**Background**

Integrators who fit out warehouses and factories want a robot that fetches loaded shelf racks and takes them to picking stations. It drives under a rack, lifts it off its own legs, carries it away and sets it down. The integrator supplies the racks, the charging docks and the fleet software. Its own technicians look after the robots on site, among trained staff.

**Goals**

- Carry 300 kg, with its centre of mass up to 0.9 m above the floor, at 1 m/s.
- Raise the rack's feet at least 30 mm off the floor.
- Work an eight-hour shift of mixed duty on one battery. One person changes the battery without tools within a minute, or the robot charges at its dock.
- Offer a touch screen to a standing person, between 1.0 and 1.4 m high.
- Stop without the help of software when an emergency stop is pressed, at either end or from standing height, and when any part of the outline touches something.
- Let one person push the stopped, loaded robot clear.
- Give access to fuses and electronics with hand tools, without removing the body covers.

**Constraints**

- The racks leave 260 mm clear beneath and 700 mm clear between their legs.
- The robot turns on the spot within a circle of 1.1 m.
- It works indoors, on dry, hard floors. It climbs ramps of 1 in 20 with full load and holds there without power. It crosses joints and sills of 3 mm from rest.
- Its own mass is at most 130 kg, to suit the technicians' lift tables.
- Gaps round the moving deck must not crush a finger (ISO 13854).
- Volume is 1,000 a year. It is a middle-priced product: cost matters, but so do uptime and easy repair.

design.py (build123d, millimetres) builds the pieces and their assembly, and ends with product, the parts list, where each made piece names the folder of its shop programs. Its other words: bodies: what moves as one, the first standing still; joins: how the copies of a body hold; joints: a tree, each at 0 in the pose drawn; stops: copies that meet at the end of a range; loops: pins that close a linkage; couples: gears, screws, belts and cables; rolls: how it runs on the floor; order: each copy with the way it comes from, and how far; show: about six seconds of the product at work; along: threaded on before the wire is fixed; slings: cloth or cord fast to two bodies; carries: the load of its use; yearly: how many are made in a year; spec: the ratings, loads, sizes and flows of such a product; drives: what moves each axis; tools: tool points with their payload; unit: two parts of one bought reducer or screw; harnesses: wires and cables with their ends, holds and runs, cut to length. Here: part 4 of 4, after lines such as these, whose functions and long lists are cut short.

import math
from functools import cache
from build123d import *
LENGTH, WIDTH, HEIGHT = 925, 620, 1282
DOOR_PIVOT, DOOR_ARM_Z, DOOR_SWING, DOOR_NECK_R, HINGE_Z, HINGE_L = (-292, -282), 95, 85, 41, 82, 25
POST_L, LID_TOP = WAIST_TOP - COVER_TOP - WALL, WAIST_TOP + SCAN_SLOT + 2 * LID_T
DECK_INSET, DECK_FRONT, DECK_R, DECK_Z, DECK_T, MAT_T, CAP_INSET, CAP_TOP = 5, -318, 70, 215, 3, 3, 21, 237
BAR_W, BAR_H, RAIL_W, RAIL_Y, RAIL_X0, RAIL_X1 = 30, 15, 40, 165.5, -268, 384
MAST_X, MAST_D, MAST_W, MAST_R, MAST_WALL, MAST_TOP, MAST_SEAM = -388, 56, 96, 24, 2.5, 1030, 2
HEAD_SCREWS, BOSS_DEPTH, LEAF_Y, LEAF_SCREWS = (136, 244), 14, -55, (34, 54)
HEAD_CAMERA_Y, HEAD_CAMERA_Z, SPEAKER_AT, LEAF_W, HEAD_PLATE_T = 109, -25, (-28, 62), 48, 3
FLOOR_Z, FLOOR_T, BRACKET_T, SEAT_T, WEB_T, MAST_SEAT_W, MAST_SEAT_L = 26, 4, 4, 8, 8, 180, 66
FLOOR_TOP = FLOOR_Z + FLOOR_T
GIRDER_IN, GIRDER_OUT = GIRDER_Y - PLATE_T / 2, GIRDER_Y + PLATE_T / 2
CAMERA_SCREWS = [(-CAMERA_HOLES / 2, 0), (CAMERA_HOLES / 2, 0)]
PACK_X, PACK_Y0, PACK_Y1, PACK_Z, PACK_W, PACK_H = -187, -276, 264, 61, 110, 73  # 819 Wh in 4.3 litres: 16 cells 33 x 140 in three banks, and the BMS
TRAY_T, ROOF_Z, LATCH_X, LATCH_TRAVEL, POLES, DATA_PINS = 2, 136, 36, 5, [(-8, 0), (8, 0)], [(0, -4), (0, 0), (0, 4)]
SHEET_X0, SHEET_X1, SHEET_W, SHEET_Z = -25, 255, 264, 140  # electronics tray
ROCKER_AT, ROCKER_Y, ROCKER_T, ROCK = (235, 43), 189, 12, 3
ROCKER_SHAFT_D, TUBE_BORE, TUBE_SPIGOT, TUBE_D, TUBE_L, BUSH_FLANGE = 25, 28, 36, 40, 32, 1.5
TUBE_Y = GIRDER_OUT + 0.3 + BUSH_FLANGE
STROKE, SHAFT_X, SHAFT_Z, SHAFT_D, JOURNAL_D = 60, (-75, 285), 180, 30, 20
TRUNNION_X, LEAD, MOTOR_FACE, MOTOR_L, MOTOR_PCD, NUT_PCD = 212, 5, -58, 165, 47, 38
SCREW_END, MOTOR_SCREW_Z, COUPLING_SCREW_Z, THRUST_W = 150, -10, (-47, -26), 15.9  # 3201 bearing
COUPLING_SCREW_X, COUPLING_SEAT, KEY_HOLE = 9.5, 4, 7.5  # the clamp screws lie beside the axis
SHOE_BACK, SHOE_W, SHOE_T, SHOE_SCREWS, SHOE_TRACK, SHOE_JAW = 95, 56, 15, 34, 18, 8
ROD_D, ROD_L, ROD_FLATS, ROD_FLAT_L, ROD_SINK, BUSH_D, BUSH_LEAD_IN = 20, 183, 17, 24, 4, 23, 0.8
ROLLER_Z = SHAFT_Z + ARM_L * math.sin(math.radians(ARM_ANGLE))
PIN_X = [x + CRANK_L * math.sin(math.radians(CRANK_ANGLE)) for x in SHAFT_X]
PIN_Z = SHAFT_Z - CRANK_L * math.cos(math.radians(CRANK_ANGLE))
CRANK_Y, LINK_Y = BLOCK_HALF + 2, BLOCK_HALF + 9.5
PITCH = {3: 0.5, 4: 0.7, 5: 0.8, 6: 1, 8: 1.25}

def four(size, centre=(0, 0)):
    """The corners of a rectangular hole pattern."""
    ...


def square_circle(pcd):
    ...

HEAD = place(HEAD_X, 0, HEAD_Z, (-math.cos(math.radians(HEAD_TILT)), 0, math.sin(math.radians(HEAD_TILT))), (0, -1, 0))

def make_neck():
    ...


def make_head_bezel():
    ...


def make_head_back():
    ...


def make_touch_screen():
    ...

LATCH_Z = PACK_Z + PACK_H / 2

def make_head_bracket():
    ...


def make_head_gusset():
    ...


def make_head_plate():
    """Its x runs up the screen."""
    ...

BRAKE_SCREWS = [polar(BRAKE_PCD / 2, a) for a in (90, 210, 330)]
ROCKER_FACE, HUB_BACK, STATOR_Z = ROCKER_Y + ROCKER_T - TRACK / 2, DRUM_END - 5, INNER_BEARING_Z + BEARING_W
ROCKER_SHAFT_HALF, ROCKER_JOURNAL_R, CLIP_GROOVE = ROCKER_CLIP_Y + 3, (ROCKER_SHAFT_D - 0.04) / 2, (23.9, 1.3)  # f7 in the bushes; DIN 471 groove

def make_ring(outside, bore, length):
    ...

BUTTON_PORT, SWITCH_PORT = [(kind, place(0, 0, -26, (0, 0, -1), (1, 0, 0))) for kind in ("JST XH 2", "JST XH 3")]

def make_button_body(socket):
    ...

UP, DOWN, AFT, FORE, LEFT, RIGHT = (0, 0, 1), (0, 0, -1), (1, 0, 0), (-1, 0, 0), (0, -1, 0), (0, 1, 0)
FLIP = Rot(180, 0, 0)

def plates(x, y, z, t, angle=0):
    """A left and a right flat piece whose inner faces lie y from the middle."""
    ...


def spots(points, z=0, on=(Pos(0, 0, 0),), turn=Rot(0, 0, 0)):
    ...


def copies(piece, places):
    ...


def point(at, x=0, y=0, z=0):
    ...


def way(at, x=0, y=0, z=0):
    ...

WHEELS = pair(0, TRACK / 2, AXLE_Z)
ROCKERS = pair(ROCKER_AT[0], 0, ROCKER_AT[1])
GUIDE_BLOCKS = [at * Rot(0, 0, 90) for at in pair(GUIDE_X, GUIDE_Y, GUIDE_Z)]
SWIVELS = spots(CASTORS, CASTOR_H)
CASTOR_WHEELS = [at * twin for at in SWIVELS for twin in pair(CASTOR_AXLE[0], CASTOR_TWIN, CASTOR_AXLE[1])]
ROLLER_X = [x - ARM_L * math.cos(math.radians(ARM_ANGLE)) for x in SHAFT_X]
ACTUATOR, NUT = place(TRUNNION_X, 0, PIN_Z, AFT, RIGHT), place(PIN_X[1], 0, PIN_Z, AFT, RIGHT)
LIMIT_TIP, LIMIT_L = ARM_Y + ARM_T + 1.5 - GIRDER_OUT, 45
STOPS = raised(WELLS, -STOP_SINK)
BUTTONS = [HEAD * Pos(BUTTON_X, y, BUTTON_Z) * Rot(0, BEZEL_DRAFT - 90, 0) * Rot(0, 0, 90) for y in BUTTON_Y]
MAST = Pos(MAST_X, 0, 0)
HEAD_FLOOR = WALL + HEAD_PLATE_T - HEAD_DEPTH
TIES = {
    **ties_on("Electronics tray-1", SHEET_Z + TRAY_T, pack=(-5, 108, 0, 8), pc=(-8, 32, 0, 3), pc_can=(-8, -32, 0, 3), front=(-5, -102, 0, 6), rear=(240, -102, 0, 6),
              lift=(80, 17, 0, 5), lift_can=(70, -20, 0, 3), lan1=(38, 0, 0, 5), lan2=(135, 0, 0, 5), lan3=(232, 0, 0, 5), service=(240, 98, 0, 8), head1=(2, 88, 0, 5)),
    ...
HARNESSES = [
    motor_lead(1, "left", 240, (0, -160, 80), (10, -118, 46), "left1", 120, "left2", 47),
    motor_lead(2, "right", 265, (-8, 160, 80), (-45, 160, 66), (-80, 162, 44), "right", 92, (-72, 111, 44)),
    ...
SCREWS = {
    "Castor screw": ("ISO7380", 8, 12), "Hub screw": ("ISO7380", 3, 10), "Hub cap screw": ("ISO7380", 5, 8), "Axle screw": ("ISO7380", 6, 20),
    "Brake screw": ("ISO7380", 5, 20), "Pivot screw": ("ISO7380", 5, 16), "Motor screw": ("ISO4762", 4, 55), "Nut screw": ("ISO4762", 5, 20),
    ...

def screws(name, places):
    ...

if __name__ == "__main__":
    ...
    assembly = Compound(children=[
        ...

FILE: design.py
        MAST * make_head_bracket(),  # Head bracket-1
        *copies(make_head_gusset(), plates(MAST_X, LEAF_W / 2, 0, BRACKET_T)),  # Head gusset
        MAST * make_neck(),  # Neck-1
        HEAD * make_head_back(),  # Head back-1
        HEAD * Rot(0, 0, 90) * make_head_plate(),  # Head plate-1
        *screws("Head screw", spots(four(LEAF_SCREWS, (0, LEAF_Y)), HEAD_FLOOR, [HEAD])),  # Head screw
        HEAD * Pos(*SPEAKER_AT, HEAD_FLOOR) * make_ring(36, 0, 12),  # Speaker-1
        HEAD * make_head_bezel(),  # Head bezel-1
        HEAD * make_touch_screen(),  # Touch screen-1
        BUTTONS[0] * make_button_body(BUTTON_PORT),  # Reset button-1
        BUTTONS[0] * Pos(0, 0, -4) * make_ring(12, 0, 7),  # Reset cap-1
        BUTTONS[1] * make_button_body(SWITCH_PORT),  # Main switch-1
        BUTTONS[1] * Pos(0, 0, -4) * make_ring(12, 0, 7),  # Main switch cap-1
        BUTTONS[2] * make_button_body(BUTTON_PORT),  # Release button-1
        BUTTONS[2] * Pos(0, 0, -4) * make_ring(12, 0, 7),  # Release cap-1
        *screws("Shell screw", spots(four(HEAD_SCREWS), -BOSS_DEPTH - 2, [HEAD], FLIP)),  # Shell screw
    ])


# ---------------------------------------------------------------- Product


def n(name, *numbers):
    return [f"{name}-{k}" for k in numbers]


def run(name, last, first=1):
    return n(name, *range(first, last + 1))


def each(k, *names):
    return [f"{name}-{k}" for name in names]


def made(material, finish, *names):
    return {name: {"folder": name.lower().replace(" ", "_"), "material": material, "finish": finish} for name in names}


def bought(name, material, finish, grams, *threads):
    return {"bought": name, "material": material, "finish": finish, "grams": grams, **({"threads": list(threads)} if threads else {})}


def thread(male, d, z0, z1, at=(0, 0), pitch=None):
    return {"male": male, "d": d, "pitch": pitch or PITCH[d], "from": [*at, z0], "to": [*at, z1]}


def standoff(d, length, stud, grams):
    kind, foot = ("male", thread(True, d, 0, -stud)) if stud else ("female", thread(False, d, 0, 12))
    return bought(f"hexagon standoff M{d} x {length}, {kind}-female", "steel", "zinc steel", grams, foot, thread(False, d, length, length - 12))


def joined(kind, firsts, seconds):
    """Joins each first copy to its second; a shorter list of seconds is shared out evenly."""
    return [[a, seconds[k * len(seconds) // len(firsts)], kind] for k, a in enumerate(firsts)]


def put(names, source=None, travel=260):
    return {"put": [names] if isinstance(names, str) else names, **({"from": list(source), "travel": travel} if source else {})}


def lowered(names, source, travel):
    """It comes down beside its place, and goes in from there."""
    return {**put(names), "path": [[travel * v for v in source], [0, 0, 300]]}


def group(name, *steps):
    return {"group": name, "steps": list(steps)}


def joint(name, kind, on, at, axis, **more):
    return {"name": name, "type": kind, "on": on, "moves": name, "at": list(at), "axis": list(axis), **more}


LIGHT_GREY, DARK_GREY, BLACK, FRAME_PAINT = "#d5d8de plastic", "#3a4048 plastic", "#17191c plastic", "#4a4f56 paint"
HUB_MOTOR = "frameless outer-rotor servo motor 128 x 48, 24 V 220 W, 14 N m, Hall sensors and encoder head"
BRAKE = "flat spring-applied brake 124 x 22, 16 N m, 24 V 19 W, square-bore disc"
LIFT_MOTOR = "brushless planetary gear motor 57 mm, 24 V 100 W, 16:1, 4.6 N m, with brake, encoder and CAN driver"
CASTOR = "heavy-duty twin-wheel swivel castor, top plate 80 x 80, 2 x 75 x 20 polyurethane, 200 kg"
BALL_SCREW = "ball screw and nut 16 x 5, thread 140 long, 13.5 kN"
THRUST_BEARING = "double-row angular contact ball bearing 3201-2RS, 12 x 32 x 15.9"
BATTERY = "LiFePO4 battery pack 25.6 V 32 Ah with BMS protection, charge switch, gauge, thermistor, CAN and sprung finger latch"
BATTERY_SOCKET = "keyed blind-mate battery socket, 2 poles 60 V 40 A and 3 signal pins, with leads"
STOP_BUTTON = "emergency stop button 22 mm, short body, 30 mm head, twist release, 2 NC"
RESET_BUTTON, RELEASE_BUTTON = "momentary push button 16 mm, 36 V 2 A", "momentary push button 16 mm, 36 V 3 A"
MAIN_SWITCH = "latching push switch 16 mm, changeover, 36 V 3 A"
COMPOSITE = "mild steel strip with sintered bronze and PTFE lining"
SCREW_FINISHES = {"Hub cap screw": {"finish": "stainless steel"}}
CAMERA_THREADS = [thread(False, 3, 0, 7, at) for at in CAMERA_SCREWS]

PIECES = {
    **made("mild steel S235", FRAME_PAINT, "Floor plate", "Girder", "Cross web", "Rocker stop", "Castor seat", "Mast seat", "Mast stay", "Cover bracket", "Camera bracket",
           "Service bracket", "Scanner shelf", "Trunnion lug", "Battery tray", "Battery roof", "Battery end plate", "Bumper rail"),
    **made("mild steel S235", "#7d818a paint", "Deck plate", "Deck rim", "Deck rail", "Deck rib", "Outrigger", "Guide outrigger"),
    **made("mild steel S235", "zinc steel", "Scanner bracket"),
    **made("structural steel S355", FRAME_PAINT, "Rocker", "Rocker tube", "Castor pad", "Rocker shaft"),
    **made("structural steel S355", "zinc steel", "Lever shaft", "Lift arm", "Crank", "Drag link", "Head bracket", "Head gusset"),
    **made("free-cutting steel 11SMnPb30", "zinc steel", "Link spacer", "Pivot housing", "Door post"),
    **made("alloy steel 42CrMo4", "blackened steel", "Axle", "Lift shoe", "Link pin", "Trunnion pin"),
    **made("hardened shaft steel", "ground steel", "Guide rod"),
    **made("aluminium A380", "aluminium", "Hub", "Hub cover"),
    **made("aluminium 6061-T6", "aluminium", "Guide block", "Bearing block", "Nut block", "Motor bell", "Mast foot", "Door arm"),
    **made("aluminium 5052-H32", "aluminium", "Electronics tray", "Head plate"),
    **made("aluminium 5052-H32", "#24272b paint", "Lid", "Lid wall", "Lid roof"),
    **made("aluminium 6063-T6", "#39434d paint", "Mast"),
    **made("brass C360", "nickel", "Dock contact"),
    **made("PC-ABS", LIGHT_GREY, "Front cover", "Rear cover", "Battery door", "Head bezel"),
    **made("PC-ABS", "#bfc3ca plastic", "Hub cap"),
    **made("PC-ABS", DARK_GREY, "Waist panel", "Scanner panel", "Neck"),
    **made("PC-ABS", BLACK, "Wheel arch", "Nose cap", "Head back"),
    **made("PC-ABS", "#e2bb22 plastic", "Stop bezel", "Stop cup"),
    **made("PC", "#202428 plastic", "Nose panel"),
    **made("PC", "#45d8ff plastic", "Light lens"),
    **made("acetal (POM)", BLACK, "Service panel"),
    **made("rubber NBR", "black rubber", "Deck mat"),
    **made("rubber NR", "black rubber", "Tyre"),
    **made("FR4", "green", "Power board", "Control board"),
    **made("FR4", "white", "Light board"),
    **{name: {"bought": f"{standard} {'M' * (standard != 'TAPPING')}{d}x{length}", **SCREW_FINISHES.get(name, {})} for name, (standard, d, length) in SCREWS.items()},
    **{name: {"bought": size} for name, size in {
        "Wheel bearing inner": "BEARING 6203", "Wheel bearing outer": "BEARING 6203", "Cover bearing inner": "BEARING 6005", "Cover bearing outer": "BEARING 6005",
        "Sensor nut": "ISO4035 M8x1", "Contact nut": "ISO4032 M6", "Board standoff": "STANDOFF M3x10", "Door magnet": "MAGNET 8x3", "Foot dowel": "ISO2338 6x16",
        "Roller nut": "ISO4032 M10x1", "Lock nut": "ISO4035 M12x1", "Door clip": "DIN6799 6", "Shaft dowel": "ISO2338 6x30", "Set screw": "ISO4026 M5x8"}.items()},
    "Castor plate": bought(CASTOR, "steel", "zinc steel", 290),
    "Castor fork": bought(CASTOR, "steel", "zinc steel", 420),
    "Castor wheel": bought(CASTOR, "polyurethane", "#55585c plastic", 130),
    "Stator": bought(HUB_MOTOR, "steel", "grey steel", 1700),
    "Winding": bought(HUB_MOTOR, "copper", "copper", 650),
    "Magnet ring": bought(HUB_MOTOR, "steel", "bright steel", 900),
    "Encoder ring": bought("magnetic encoder ring 56 x 48 x 2, 4096 counts", "ferrite", "black", 7),
    "Brake": bought(BRAKE, "steel", "zinc steel", 1050, *[thread(False, 5, ROCKER_FACE, ROCKER_FACE + 11, at) for at in BRAKE_SCREWS]),
    "Brake disc": bought(BRAKE, "steel", "grey steel", 110),
    "Rocker bush": bought("flanged composite bush 25 x 28 x 16.5, flange 35", COMPOSITE, "bronze", 19),
    "Rocker shim": bought("shim washer DIN 988, 25 x 35 x 1", "steel", "bright steel", 4),
    "Rocker clip": {**bought("shaft circlip DIN 471 25 x 1.2, groove 23.9 x 1.3", "spring steel", "blackened steel", 2), "flexible": True},
    "Bellows": bought("pleated guard bellows for lift tables, 712 x 540, 17 to 90 high, with self-adhesive flanges", "coated fabric", "black", 200),
    "Magnet tape": bought("flexible magnet tape 15 x 1.5, 2.3 m", "bonded ferrite magnet", "black", 190),
    "Door bush": bought("oil-filled bronze bush 8 x 12 x 25", "sintered bronze", "bronze", 11),
    "Key": bought("parallel key DIN 6885 A 6 x 6 x 14", "steel", "bright steel", 4),
    "Guide bush": bought("flanged composite bush 20 x 23 x 21.5, flange 30", COMPOSITE, "bronze", 19),
    "Track roller": bought("stud track roller KR22, 22 x 12, M10 x 1", "bearing steel", "ground steel", 45, thread(True, 10, -11, -23, pitch=1)),
    "Roller washer": bought("heavy washer DIN 7349, 10.5 x 25 x 4", "steel", "zinc steel", 13),
    "Pivot bush": bought("wrapped composite bush 20 x 23 x 15", "bronze", "bronze", 11),
    "Pin bush": bought("flanged composite bush 12 x 14 x 7, flange 20", COMPOSITE, "bronze", 3),
    "Screw bearing inner": bought(THRUST_BEARING, "bearing steel", "ground steel", 18),
    "Screw bearing outer": bought(THRUST_BEARING, "bearing steel", "ground steel", 40),
    "Ball screw": bought(BALL_SCREW, "bearing steel", "bright steel", 240, thread(True, 16, 10, SCREW_END, pitch=LEAD), thread(True, 12, -16, -6, pitch=1)),
    "Ball nut": bought(BALL_SCREW, "bearing steel", "grey steel", 220, thread(False, 16, -20, 30, pitch=LEAD)),
    "Coupling": bought("slit clamp coupling 28 x 32, bores 10 and 12, 10 N m", "aluminium", "aluminium", 41,
                       *[{**thread(False, 4, 0, 0), "from": [COUPLING_SCREW_X, -0.5, z], "to": [COUPLING_SCREW_X, -12, z]} for z in COUPLING_SCREW_Z]),
    "Lift motor": bought(LIFT_MOTOR, "steel", "black paint", 2000, *[thread(False, 4, MOTOR_FACE, MOTOR_FACE - 10, at) for at in square_circle(MOTOR_PCD)]),
    "Lift motor shaft": bought(LIFT_MOTOR, "steel", "bright steel", 36),
    "Limit sensor": bought("inductive proximity sensor M8 x 45, 3 mm range, 10 to 30 V, NPN open collector", "stainless steel", "stainless steel", 14, thread(True, 8, 0, LIMIT_L, pitch=1)),
    "Battery": bought(BATTERY, "PC-ABS V0", "#2b3038 plastic", 7000),
    "Battery latch": bought(BATTERY, "PC-ABS V0", "#e07020 plastic", 8),
    "Battery socket": bought(BATTERY_SOCKET, "PA6", BLACK, 40),
    "Battery contact": bought(BATTERY_SOCKET, "brass", "gold", 4),
    "Data contact": bought(BATTERY_SOCKET, "brass", "gold", 0.7),
    "Servo drive": bought("two-channel servo drive 24 V, 2 x 15 A, 30 A peak, CANopen, with safe torque off, chopper, two brake outputs and a 24 V brake release input", "aluminium", "black paint", 430),
    "Computer": bought("fanless navigation computer 24 V 15 W, with USB, two PoE and two CAN ports", "aluminium", "#30343a paint", 550),
    "Laser scanner": bought("2D laser scanner 50 x 50 x 72, 25 m, Ethernet with PoE and two volt-free field contacts, 3 W", "PC", BLACK, 160),
    "Stereo camera": bought("stereo depth camera 90 x 24 x 21, USB 5 V 2 W", "aluminium", "#25282c paint", 70, *CAMERA_THREADS),
    "Positioning camera": bought("wide-angle positioning camera, USB 5 V 1 W", "aluminium", "#25282c paint", 40, *CAMERA_THREADS),
    "Touch screen": bought("10.1 inch touch screen with display board, radio and USB hub, USB-C 7 W", "glass", "#10141c plastic", 480),
    "Speaker": bought("speaker 36 mm, 8 ohm 2 W", "ABS", BLACK, 18),
    "Contact strip": bought("safety contact edge 20 x 19 with 8k2 end resistor, self-adhesive", "rubber EPDM", "black rubber", 280),
    "Stop button": bought(STOP_BUTTON, "PA6", BLACK, 12, thread(True, 22, 0, -9, pitch=1)),
    "Stop head": bought(STOP_BUTTON, "PA6", "#c0202c plastic", 7),
    "Stop nut": bought(STOP_BUTTON, "PA6", BLACK, 2, thread(False, 22, 0, 4, pitch=1)),
    "Reset button": bought(RESET_BUTTON, "stainless steel", "stainless steel", 12, thread(True, 16, 0, -12, pitch=1)),
    "Reset cap": bought(RESET_BUTTON, "PA6", "blue plastic", 1),
    "Main switch": bought(MAIN_SWITCH, "stainless steel", "stainless steel", 12, thread(True, 16, 0, -12, pitch=1)),
    "Main switch cap": bought(MAIN_SWITCH, "stainless steel", "stainless steel", 3),
    "Release button": bought(RELEASE_BUTTON, "stainless steel", "stainless steel", 12, thread(True, 16, 0, -12, pitch=1)),
    "Release cap": bought(RELEASE_BUTTON, "PA6", BLACK, 1),
    "Charge socket": bought("circular charge socket 16 mm, 2 poles, 15 A", "brass", "nickel", 14, thread(True, 16, 0, -12, pitch=1)),
    "Panel nut": bought("panel nut M16 x 1", "brass", "nickel", 3, thread(False, 16, 0, 3, pitch=1)),
    "Tray post": standoff(5, SHEET_Z - FLOOR_TOP, 0, 44),
    "Lid post": standoff(4, POST_L, 10, 8),
    "Grommet": bought("rubber grommet, hole 28, bore 22, panel 6", "rubber", "black rubber", 4),
    "Mast plug": bought("rubber blanking grommet, hole 38, panel 2.5", "rubber", "black rubber", 5),
    "Tie mount": bought("self-adhesive cable tie mount 16 x 16", "PA6", "white plastic", 1),
}

SIDES = [(1, "left", LEFT, RIGHT), (2, "right", RIGHT, LEFT)]  # number, name, outward, inward
CORNERS = list(enumerate(("front left", "front right", "rear left", "rear right"), 1))
STOP_NAMES = list(enumerate(("front stop", "rear stop", "mast stop"), 1))
SWITCHES = [("reset", "Reset button", "Reset cap"), ("main switch", "Main switch", "Main switch cap"), ("brake release", "Release button", "Release cap")]
TWINS = [(2 * k - 2 + j, corner, f"{corner} castor {j}") for k, corner in CORNERS for j in (1, 2)]  # number, corner, name
DECK_BARS = run("Deck rail", 2) + run("Deck rib", 5) + run("Outrigger", 8) + run("Guide outrigger", 2)


def bearing(name, k):
    return each(k, f"{name} bearing inner", f"{name} bearing outer")


def two(name, k):
    return n(name, 2 * k - 1, 2 * k)


BODIES = {
    "frame": ["Floor plate-1"],
    **{f"{side} rocker": each(k, "Rocker", "Rocker tube", "Castor pad", "Axle", "Key", "Stator", "Winding", "Brake", "Wheel bearing inner", "Cover bearing inner")
       + n("Rocker bush", k, k + 2) + n("Castor plate", k + 2) + run("Castor screw", 4 * k + 8, 4 * k + 5) + run("Axle screw", 6 * k, 6 * k - 5)
       + run("Brake screw", 3 * k, 3 * k - 2) for k, side, *_ in SIDES},
    **{f"{side} wheel": each(k, "Hub", "Hub cover", "Magnet ring", "Encoder ring", "Tyre", "Hub cap", "Hub cap screw", "Brake disc", "Wheel bearing outer", "Cover bearing outer")
       + run("Hub screw", 6 * k, 6 * k - 5) for k, side, *_ in SIDES},
    **{f"{corner} swivel": n("Castor fork", k) for k, corner in CORNERS},
    **{name: n("Castor wheel", k) for k, _, name in TWINS},
    "lift": each(1, "Deck plate", "Deck rim", "Deck mat", "Magnet tape") + DECK_BARS + run("Deck screw", 8) + run("Deck rod screw", 2) + run("Plate screw", 6) + run("Lift shoe", 4) + run("Guide rod", 2),
    # The rollers' rings turn on their studs, and the front pins with their spacer are free to turn in the cranks
    **{name: n("Lever shaft", k) + [c for piece in ("Lift arm", "Crank", "Track roller", "Roller washer", "Roller nut", "Pin bush") for c in two(piece, k)]
       + pins for k, name, pins in ((1, "front lever", two("Link pin", 1) + two("Set screw", 1) + ["Link spacer-1"]), (2, "rear lever", []))},
    **{f"{side} link": n("Drag link", k) + n("Pin bush", k + 4, k + 6) for k, side, *_ in SIDES},
    "actuator": each(1, "Bearing block", "Screw bearing outer", "Motor bell", "Lift motor") + run("Motor screw", 4) + run("Trunnion pin", 2) + two("Set screw", 3),
    "screw": each(1, "Ball screw", "Screw bearing inner", "Lock nut", "Coupling", "Lift motor shaft") + run("Coupling screw", 2),
    "nut": each(1, "Nut block", "Ball nut") + run("Nut screw", 4) + two("Link pin", 2) + two("Set screw", 2),
    "door": each(1, "Battery door", "Door arm", "Door bush", "Door magnet") + run("Door screw", 2),
    "battery": ["Battery-1"],
    "latch": ["Battery latch-1"],
    **{name: n("Stop head", k) for k, name in STOP_NAMES},
    **{name: [f"{cap}-1"] for name, _, cap in SWITCHES},
}

JOINS = [
    # MAG welds; the lid is stitched by TIG
    *joined("weld", run("Girder", 2) + run("Cross web", 2) + run("Castor seat", 2) + run("Cover bracket", 12) + run("Trunnion lug", 2) + run("Bumper rail", 2)
            + run("Mast stay", 2) + run("Camera bracket", 2) + each(1, "Mast seat", "Service bracket"), ["Floor plate-1"]),
    *joined("weld", run("Castor seat", 2), run("Girder", 2)),
    *joined("weld", run("Rocker stop", 2), run("Girder", 2)),
    *joined("weld", n("Cross web", 1, 2, 1, 2), run("Girder", 2)),
    *joined("weld", ["Scanner shelf-1"], ["Girder-1"]),
    *joined("weld", run("Trunnion lug", 2), ["Cross web-2"]),
    *joined("weld", run("Girder", 2) + run("Trunnion lug", 2), ["Rocker shaft-1"]),
    *joined("weld", 2 * run("Mast stay", 2), ["Mast seat-1", "Cross web-1"]),
    *joined("weld", run("Head gusset", 2), ["Head bracket-1"]),
    *joined("weld", run("Girder", 2) + each(1, "Battery roof", "Battery end plate"), ["Battery tray-1"]),
    *joined("weld", each(1, "Rocker tube", "Castor pad") + each(2, "Rocker tube", "Castor pad"), run("Rocker", 2)),
    *joined("weld", each(1, "Lid", "Lid roof"), ["Lid wall-1"]),
    *joined("weld", ["Deck rim-1"], ["Deck plate-1"]),
    *joined("weld", n("Outrigger", 1, 3, 5, 7, 2, 4, 6, 8), run("Deck rail", 2)),
    *joined("weld", run("Guide outrigger", 2), run("Deck rail", 2)),
    *joined("weld", 2 * run("Deck rib", 5), run("Deck rail", 2)),
    *joined("weld", run("Lift arm", 4), run("Lever shaft", 2)),
    *joined("weld", run("Crank", 4), run("Lever shaft", 2)),
    # Press fits, clamps and bonds
    *joined("press", run("Stator", 2), run("Axle", 2)),
    *joined("press", run("Wheel bearing outer", 2) + run("Cover bearing outer", 2), run("Hub", 2) + run("Hub cover", 2)),
    *joined("press", n("Rocker bush", 1, 3, 2, 4), run("Rocker tube", 2)),
    *joined("press", n("Guide bush", 1, 3, 2, 4), run("Guide block", 2)),
    *joined("press", run("Pivot bush", 4), run("Pivot housing", 4)),
    *joined("press", run("Pin bush", 10), run("Crank", 4) + n("Drag link", 1, 2, 1, 2) + run("Trunnion lug", 2)),
    *joined("press", run("Board standoff", 12), ["Electronics tray-1"]),  # self-clinching: the sheet flows into a groove under a head that isn't drawn
    *joined("press", run("Foot dowel", 2), ["Mast seat-1"]),
    *joined("press", each(1, "Shaft dowel", "Door bush"), each(1, "Rocker shaft", "Door arm")),
    *joined("clamp", n("Coupling", 1, 1), ["Ball screw-1", "Lift motor shaft-1"]),
    *joined("glue", run("Magnet ring", 2), run("Hub", 2)),
    *joined("overmould", run("Tyre", 2), run("Hub", 2)),
    *joined("glue", each(1, "Lid roof", "Magnet tape"), ["Bellows-1"]),
    *joined("magnet", ["Magnet tape-1"], ["Deck plate-1"]),
    *joined("glue", run("Encoder ring", 2), run("Hub cover", 2)),
    *joined("glue", run("Contact strip", 2), run("Bumper rail", 2)),
    *joined("glue", run("Stop bezel", 2), ["Front cover-1", "Rear cover-1"]),
    *joined("glue", each(1, "Deck mat", "Nose panel", "Stop cup", "Touch screen", "Speaker", "Door magnet"),
            each(1, "Deck plate", "Front cover", "Mast", "Head bezel", "Head plate", "Battery door")),
    *[[f"Tie mount-{k}", host, "glue"] for k, (host, _, _) in enumerate(TIES.values(), 1)],
]

JOINTS = [
    *[joint(f"{side} rocker", "hinge", "frame", point(ROCKERS[k - 1], z=TUBE_Y + TUBE_L / 2), LEFT, range=[-ROCK, ROCK]) for k, side, *_ in SIDES],
    *[joint(f"{side} wheel", "hinge", f"{side} rocker", point(WHEELS[k - 1]), LEFT) for k, side, *_ in SIDES],
    *[joint(f"{corner} swivel", "hinge", on, point(SWIVELS[k - 1]), UP) for (k, corner), on in zip(CORNERS, ("frame", "frame", "left rocker", "right rocker"))],
    *[joint(name, "hinge", f"{corner} swivel", point(CASTOR_WHEELS[k - 1]), LEFT) for k, corner, name in TWINS],
    joint("lift", "slide", "frame", point(GUIDE_BLOCKS[0]), UP, range=[0, STROKE]),
    joint("front lever", "hinge", "frame", (SHAFT_X[0], 0, SHAFT_Z), RIGHT),
    joint("rear lever", "hinge", "frame", (SHAFT_X[1], 0, SHAFT_Z), RIGHT),
    *[joint(f"{side} link", "hinge", "front lever", (PIN_X[0], out[1] * LINK_Y, PIN_Z), RIGHT) for _, side, out, _ in SIDES],
    joint("actuator", "hinge", "frame", point(ACTUATOR), RIGHT),
    joint("screw", "hinge", "actuator", point(ACTUATOR), AFT),
    joint("nut", "slide", "actuator", point(NUT), FORE, range=[0, STROKE + 0.5]),
    joint("door", "hinge", "frame", (*DOOR_PIVOT, DOOR_ARM_Z + 5), DOWN, range=[0, DOOR_SWING]),
    joint("battery", "slide", "frame", (PACK_X, 0, LATCH_Z), LEFT, range=[0, PACK_Y1 - PACK_Y0], comes_out=True, after={"door": DOOR_SWING, "latch": LATCH_TRAVEL}),
    joint("latch", "slide", "battery", (PACK_X + LATCH_X, PACK_Y0 + 10, LATCH_Z), FORE, range=[0, LATCH_TRAVEL]),
    *[joint(name, "slide", "frame", point(STOPS[k - 1]), way(STOPS[k - 1], z=-1), range=[0, 4]) for k, name in STOP_NAMES],
    *[joint(name, "slide", "frame", point(at), way(at, z=-1), range=[0, 2]) for (name, *_), at in zip(SWITCHES, BUTTONS)],
]


def drive_module(k, side, out, inward):
    off_shaft = [0, out[1] * (ROCKER_SHAFT_HALF - GIRDER_OUT), 0]
    return [
        group(f"{side} hub", put(f"Hub-{k}"), put(f"Tyre-{k}", out), put(bearing("Wheel", k), inward), put(f"Magnet ring-{k}", inward)),
        group(f"{side} hub cover", put(f"Hub cover-{k}"), put(bearing("Cover", k), out), put(f"Encoder ring-{k}", out)),
        group(f"{side} motor", put(f"Axle-{k}"), put(f"@{side} hub cover", out), put(f"Key-{k}", DOWN), put(each(k, "Stator", "Winding"), out), put(f"@{side} hub", out),
              put(run("Hub screw", 6 * k, 6 * k - 5), inward), put(f"Hub cap-{k}", out), put(f"Hub cap screw-{k}", out)),
        group(f"{side} rocker", put(f"Rocker-{k}"), put(f"Rocker tube-{k}", out), put(f"Castor pad-{k}", DOWN), put(f"Rocker bush-{k}", inward), put(f"Rocker bush-{k + 2}", out)),
        group(f"{side} module", put(f"@{side} rocker"), put(each(k, "Brake", "Brake disc"), out), put(run("Brake screw", 3 * k, 3 * k - 2), inward), put(f"@{side} motor", out),
              put(run("Axle screw", 6 * k, 6 * k - 5), inward)),
        {"put": [f"@{side} module"], "path": [off_shaft, [0, 0, 3], [21, 0, 0], [0, 0, 45], [3, 0, 0], [0, -14 * out[1], 0], [0, 0, 300]]},
        *[lowered(name, out, 10) for name in each(k, "Rocker shim", "Rocker clip")],
    ]


def lever_shaft(k):
    return group(f"lever {k}", put(f"Lever shaft-{k}"),
                 *[put(f"{piece}-{2 * k - 2 + j}", out, 300) for piece in ("Crank", "Lift arm") for j, _, out, _ in SIDES],
                 *[put(f"Track roller-{2 * k - 2 + j}", out, 40) for j, _, out, _ in SIDES],
                 *[put(f"{piece}-{2 * k - 2 + j}", inward, 30) for piece in ("Roller washer", "Roller nut", "Pin bush") for j, _, _, inward in SIDES])


def lift_side(k, side, out, _):
    return [
        *[step for j in (k, k + 2) for step in (group(f"pivot {j}", put(f"Pivot housing-{j}"), put(f"Pivot bush-{j}", out)),
                                                put(f"@pivot {j}", out, 30), put(run("Pivot screw", 3 * j, 3 * j - 2), out, 30))],
        group(f"{side} guide", put(f"Guide block-{k}"), put(f"Guide bush-{k}", UP), put(f"Guide bush-{k + 2}", DOWN), put(f"Guide rod-{k}", UP)),
        put(f"@{side} guide", UP), put(run("Guide screw", 4 * k, 4 * k - 3), out, 120),
    ]


def tie_mounts(*hosts):
    return [{"put": [f"Tie mount-{k}"], "path": [way(at, z=26), [0, 0, 900]]} for k, (host, at, _) in enumerate(TIES.values(), 1) if host.startswith(hosts)]


def stop_button(k, well):
    at = STOPS[k - 1]
    return group(f"stop {k}", put(well), put(each(k, "Stop button", "Stop head"), way(at, z=1), 50), put(f"Stop nut-{k}", way(at, z=-1), 40))


def cover(k, name, source, *more):
    return [stop_button(k, f"Stop bezel-{k}"),
            group(name, put(f"{name}-1"), put(two("Light board", k), UP), put(two("Light lens", k), UP), put(run("Lens screw", 4 * k, 4 * k - 3), DOWN),
                  put(f"@stop {k}", way(STOPS[k - 1], z=1), 60), *more),
            put(f"@{name}", source, 450)]


SCREEN_OUT, SCREEN_UP = way(HEAD, z=1), way(HEAD, y=1)
SCREEN_IN, SCREEN_DOWN = way(HEAD, z=-1), way(HEAD, y=-1)
ORDER = [
    # The welded frame
    group("tunnel", put("Battery tray-1"), put("Battery end plate-1", UP), put("Battery roof-1", UP)),
    put("Floor plate-1"), put(run("Castor seat", 2) + ["Mast seat-1"], UP), put(run("Girder", 2), UP), put("Rocker shaft-1", LEFT, 550), put("Shaft dowel-1", UP),
    *[put(f"Rocker stop-{k}", out, 20) for k, _, out, _ in SIDES],
    put(run("Cross web", 2), UP), put(run("Trunnion lug", 2) + run("Mast stay", 2), UP), put(["Scanner shelf-1", *run("Bumper rail", 2)], UP), put("@tunnel", LEFT, 600),
    put(run("Cover bracket", 12) + run("Camera bracket", 2) + ["Service bracket-1"], UP),
    put(n("Grommet", 1, 3), LEFT, 20), put(n("Grommet", 2, 4, 5), RIGHT, 20),
    put(["Battery socket-1", *run("Battery contact", 2), *run("Data contact", 3)], RIGHT), put(run("Socket screw", 2), RIGHT), put("Servo drive-1", UP), put(run("Unit screw", 4), UP),
    # Running gear
    *drive_module(*SIDES[0]), *drive_module(*SIDES[1]),
    *[put(each(k, "Castor plate", "Castor fork") + two("Castor wheel", k), DOWN) for k, _ in CORNERS],
    *[{"put": run("Castor screw", 16)[k - 1::2], "path": [[0, 0, -15], [0, 8 * out[1], 0], [0, 0, -200]]} for k, _, out, _ in SIDES],
    lowered("Scanner bracket-1", LEFT, 1), put(run("Bracket screw", 2), LEFT, 30),
    *tie_mounts("Floor plate", "Battery roof", "Battery tray", "Castor seat", "Girder", "Cover bracket"),
    # Lift
    *[put(f"Pin bush-{k + 8}", inward, 30) for k, _, _, inward in SIDES],
    group("ball screw", put(each(1, "Ball screw", "Ball nut")), put("Nut block-1", FORE), put(run("Nut screw", 4), AFT)),
    group("actuator", put("Bearing block-1"), put(each(1, "Screw bearing inner", "Screw bearing outer"), FORE), put("@ball screw", AFT), put("Lock nut-1", FORE),
          put("Motor bell-1", FORE), put("Coupling-1", FORE), put(each(1, "Lift motor", "Lift motor shaft"), FORE), put(run("Motor screw", 4), AFT, 81),
          put(run("Coupling screw", 2), UP, 40)),
    lever_shaft(1), lever_shaft(2),
    *[group(f"{side} link", put(f"Drag link-{k}"), put(n("Pin bush", k + 4, k + 6), inward)) for k, side, _, inward in SIDES],
    group("linkage", put("@actuator"), put("@lever 2", UP), put("@left link", LEFT), put("Link pin-3", LEFT), put("@lever 1", UP), put("Link spacer-1", DOWN),
          put("Link pin-1", LEFT), put("@right link", RIGHT), put(n("Link pin", 2, 4), RIGHT), put(run("Set screw", 4), UP, 30)),
    put("@linkage", UP), *[lowered(f"Trunnion pin-{k}", out, 45) for k, _, out, _ in SIDES], put(two("Set screw", 3), UP),
    *lift_side(*SIDES[0]), *lift_side(*SIDES[1]),
    lowered(run("Limit sensor", 2), LEFT, 30), lowered(run("Sensor nut", 2), LEFT, 25),
    # Electrics
    put(run("Laser scanner", 2) + run("Tray post", 4) + ["Door post-1"] + run("Foot dowel", 2), UP), put(run("Unit screw", 8, 5), UP),
    put(["Post screw-1", *run("Tray screw", 8, 5)], DOWN),
    group("tray", put("Electronics tray-1"), put(run("Board standoff", 12), DOWN), put(each(1, "Power board", "Control board"), UP), put(run("Board screw", 12), UP),
          *tie_mounts("Electronics tray")),
    put("@tray", UP), put(run("Tray screw", 4), UP),
    group("mast", put("Mast-1"), *tie_mounts("Mast"), put("Mast foot-1", DOWN), put(run("Mast screw", 4), DOWN)), put("@mast", UP), put(run("Foot screw", 4), UP),
    put("Computer-1", UP), put(run("Computer screw", 4), UP), put(run("Stereo camera", 2), FORE), put(run("Camera screw", 4), AFT, 20),
    group("service panel", put("Service panel-1"), put(run("Dock contact", 2) + ["Charge socket-1"], AFT),
          put(["Panel nut-4", *run("Contact nut", 2)], FORE), put(n("Contact nut", 3, 4), FORE)),
    put("@service panel", AFT), put(run("Panel screw", 4), AFT),
    # Covers and deck
    put("Contact strip-1", FORE, 400), put("Contact strip-2", AFT, 400),
    *[step for k, _, out, _ in SIDES for step in (put(f"Wheel arch-{k}", out), put(two("Arch screw", k), out))],
    put(each(1, "Battery", "Battery latch"), LEFT, 580),
    *cover(1, "Front cover", FORE, put("Nose panel-1", FORE)), *cover(2, "Rear cover", AFT),
    group("door", put("Battery door-1"), put(each(1, "Door magnet", "Door arm"), RIGHT), put("Door bush-1", UP), put(run("Door screw", 2), RIGHT)),
    {"put": ["@door"], "turn": {"at": [*DOOR_PIVOT, DOOR_ARM_Z], "axis": DOWN, "angle": DOOR_SWING - 10}, "path": [[0, 0, 29], [38, -1.5, 0], [12, -12, 0], [0, -80, 0]]},
    {"put": ["Door clip-1"], "path": [[10, 10, 0], [0, 40, 0], [0, 0, 200]]},
    put(run("Waist panel", 2), UP), put(run("Scanner panel", 2), UP), put(run("Cover screw", 4) + run("Lid post", 8), UP),
    group("lid", put("Lid wall-1"), put("Lid-1", DOWN), put("Lid roof-1", UP)),
    {"put": ["@lid"], "path": [[0, 0, 35], [90, 0, 0], [0, 0, 900]]}, put(n("Lid post", 9, 10), UP), put("Nose cap-1", UP, 900), put(run("Lid screw", 8), UP),
    group("lift frame", put("Deck rail-1"), put(run("Deck rib", 5), UP), put("Deck rail-2", UP), put(DECK_BARS[7:], UP), put(run("Lift shoe", 4), DOWN), put(run("Deck screw", 8), UP)),
    # The rods hang low while the frame goes on to its rollers; their screws draw them up into the pockets
    {**lowered("@lift frame", AFT, 2 * SHOE_JAW + 1), "aside": {rod: [0, 0, -ROD_SINK - 1] for rod in run("Guide rod", 2)}},
    put(run("Deck rod screw", 2), UP), put("Bellows-1", UP), put("Magnet tape-1", UP),
    group("deck", put("Deck plate-1"), put("Deck rim-1", DOWN), put("Deck mat-1", UP)), put("@deck", UP), put(run("Plate screw", 6), UP),
    # Head
    stop_button(3, "Stop cup-1"), put("@stop 3", FORE), put("Mast plug-1", AFT, 20),
    group("head bracket", put("Head bracket-1"), put("Head gusset-1", LEFT), put("Head gusset-2", RIGHT)),
    put("@head bracket", UP), put(run("Mast screw", 8, 5), UP), put("Neck-1", UP), put("Head back-1", SCREEN_OUT),
    group("head plate", put("Head plate-1"), put("Stereo camera-3", SCREEN_DOWN), put(n("Camera screw", 5, 6), SCREEN_UP, 30), put("Positioning camera-1", SCREEN_UP),
          put(n("Camera screw", 7, 8), SCREEN_DOWN, 30), put("Speaker-1", SCREEN_OUT)),
    put("@head plate", SCREEN_OUT), put(run("Head screw", 4), SCREEN_OUT),
    group("screen", put("Head bezel-1"), *[put(each(1, *pieces), way(BUTTONS[0], z=1), 40) for _, *pieces in SWITCHES], put(run("Panel nut", 3), way(BUTTONS[0], z=-1), 30),
          put("Touch screen-1", SCREEN_OUT)),

    put("@screen", SCREEN_OUT), put(run("Shell screw", 4), SCREEN_IN),
]

PAYLOAD_KG = 300


def drive_to(roll, swivel, seconds):
    return {"move": {"roll": roll, **{f"{corner} swivel": swivel for _, corner in CORNERS}}, "seconds": seconds}


product = {
    "name": "Autonomous shelf transport robot with lifting deck",
    "yearly": 1000,
    "pieces": PIECES,
    "bodies": BODIES,
    "joins": JOINS,
    "joints": JOINTS,
    "loops": [
        *[{"between": ["lift", name], "type": "slot", "along": AFT, "at": [x, 0, ROLLER_Z], "axis": RIGHT} for name, x in zip(("front lever", "rear lever"), ROLLER_X)],
        {"between": ["nut", "rear lever"], "at": [PIN_X[1], 0, PIN_Z], "axis": RIGHT},
        *[{"between": [f"{side} link", "nut"], "at": [PIN_X[1], out[1] * LINK_Y, PIN_Z], "axis": RIGHT} for _, side, out, _ in SIDES],
    ],
    "couples": [{"follows": "screw", "drive": "nut", "ratio": 360 / LEAD, "between": ["Ball screw-1", "Ball nut-1"], "unit": True}],
    "stops": [
        {"joint": "lift", "at": 0, "between": ["Deck rail-1", "Girder-1"]},
        {"joint": "lift", "at": STROKE, "between": ["Nut block-1", "Bearing block-1"]},
        *[{"joint": f"{side} rocker", "at": -ROCK, "between": each(k, "Rocker", "Rocker stop")} for k, side, *_ in SIDES],
        *[{"joint": f"{side} rocker", "at": ROCK, "between": each(k, "Castor pad", "Girder")} for k, side, *_ in SIDES],
        {"joint": "door", "at": 0, "between": ["Door magnet-1", "Battery tray-1"]},  # the magnet holds the door shut on the tray's strike
        {"joint": "door", "at": DOOR_SWING, "between": ["Door arm-1", "Front cover-1"]},
        {"joint": "battery", "at": 0, "between": ["Battery-1", "Battery end plate-1"]},
    ],
    "slings": [["Bellows-1", "frame", "lift"]],
    "drives": [
        *[{"joint": f"{side} wheel", "by": each(k, "Stator", "Magnet ring"), "rated": 14, "peak": 36, "speed": 700, "brake": True} for k, side, *_ in SIDES],
        # The motor turns the screw: 4.6 N m on a lead of 5 gives 5.2 kN at the nut, and at least 4.5 kN at the deck after levers and bushes
        {"joint": "lift", "by": ["Lift motor-1", "Lift motor shaft-1"], "rated": 4500, "peak": 7000, "speed": 15, "brake": True},
    ],
    "tools": [{"on": "Deck mat-1", "at": [0, 0, DECK_Z + BAR_H + DECK_T + MAT_T], "payload_kg": PAYLOAD_KG}],
    "carries": [{"on": ["Deck plate-1"], "newtons": round(9.81 * PAYLOAD_KG)}],
    "rolls": {"along": FORE, "wheels": [[f"{side} wheel", f"Tyre-{k}"] for k, side, *_ in SIDES] + [[name, f"Castor wheel-{k}"] for k, _, name in TWINS]},
    "harnesses": HARNESSES,
    "order": ORDER,
    "show": [{"light": True, "seconds": 0.3}, drive_to(-90, 180, 0.5), drive_to(-500, 180, 1.1), {"move": {"lift": STROKE}, "seconds": 1.4},
             drive_to(-410, 0, 0.5), drive_to(400, 0, 1.6), {"move": {"lift": 0}, "seconds": 1.2}],
    "spec": {"size": [LENGTH, WIDTH, HEIGHT], "grams": 115000, "volts": 25.6, "watts": 100, "run_hours": 8},
}
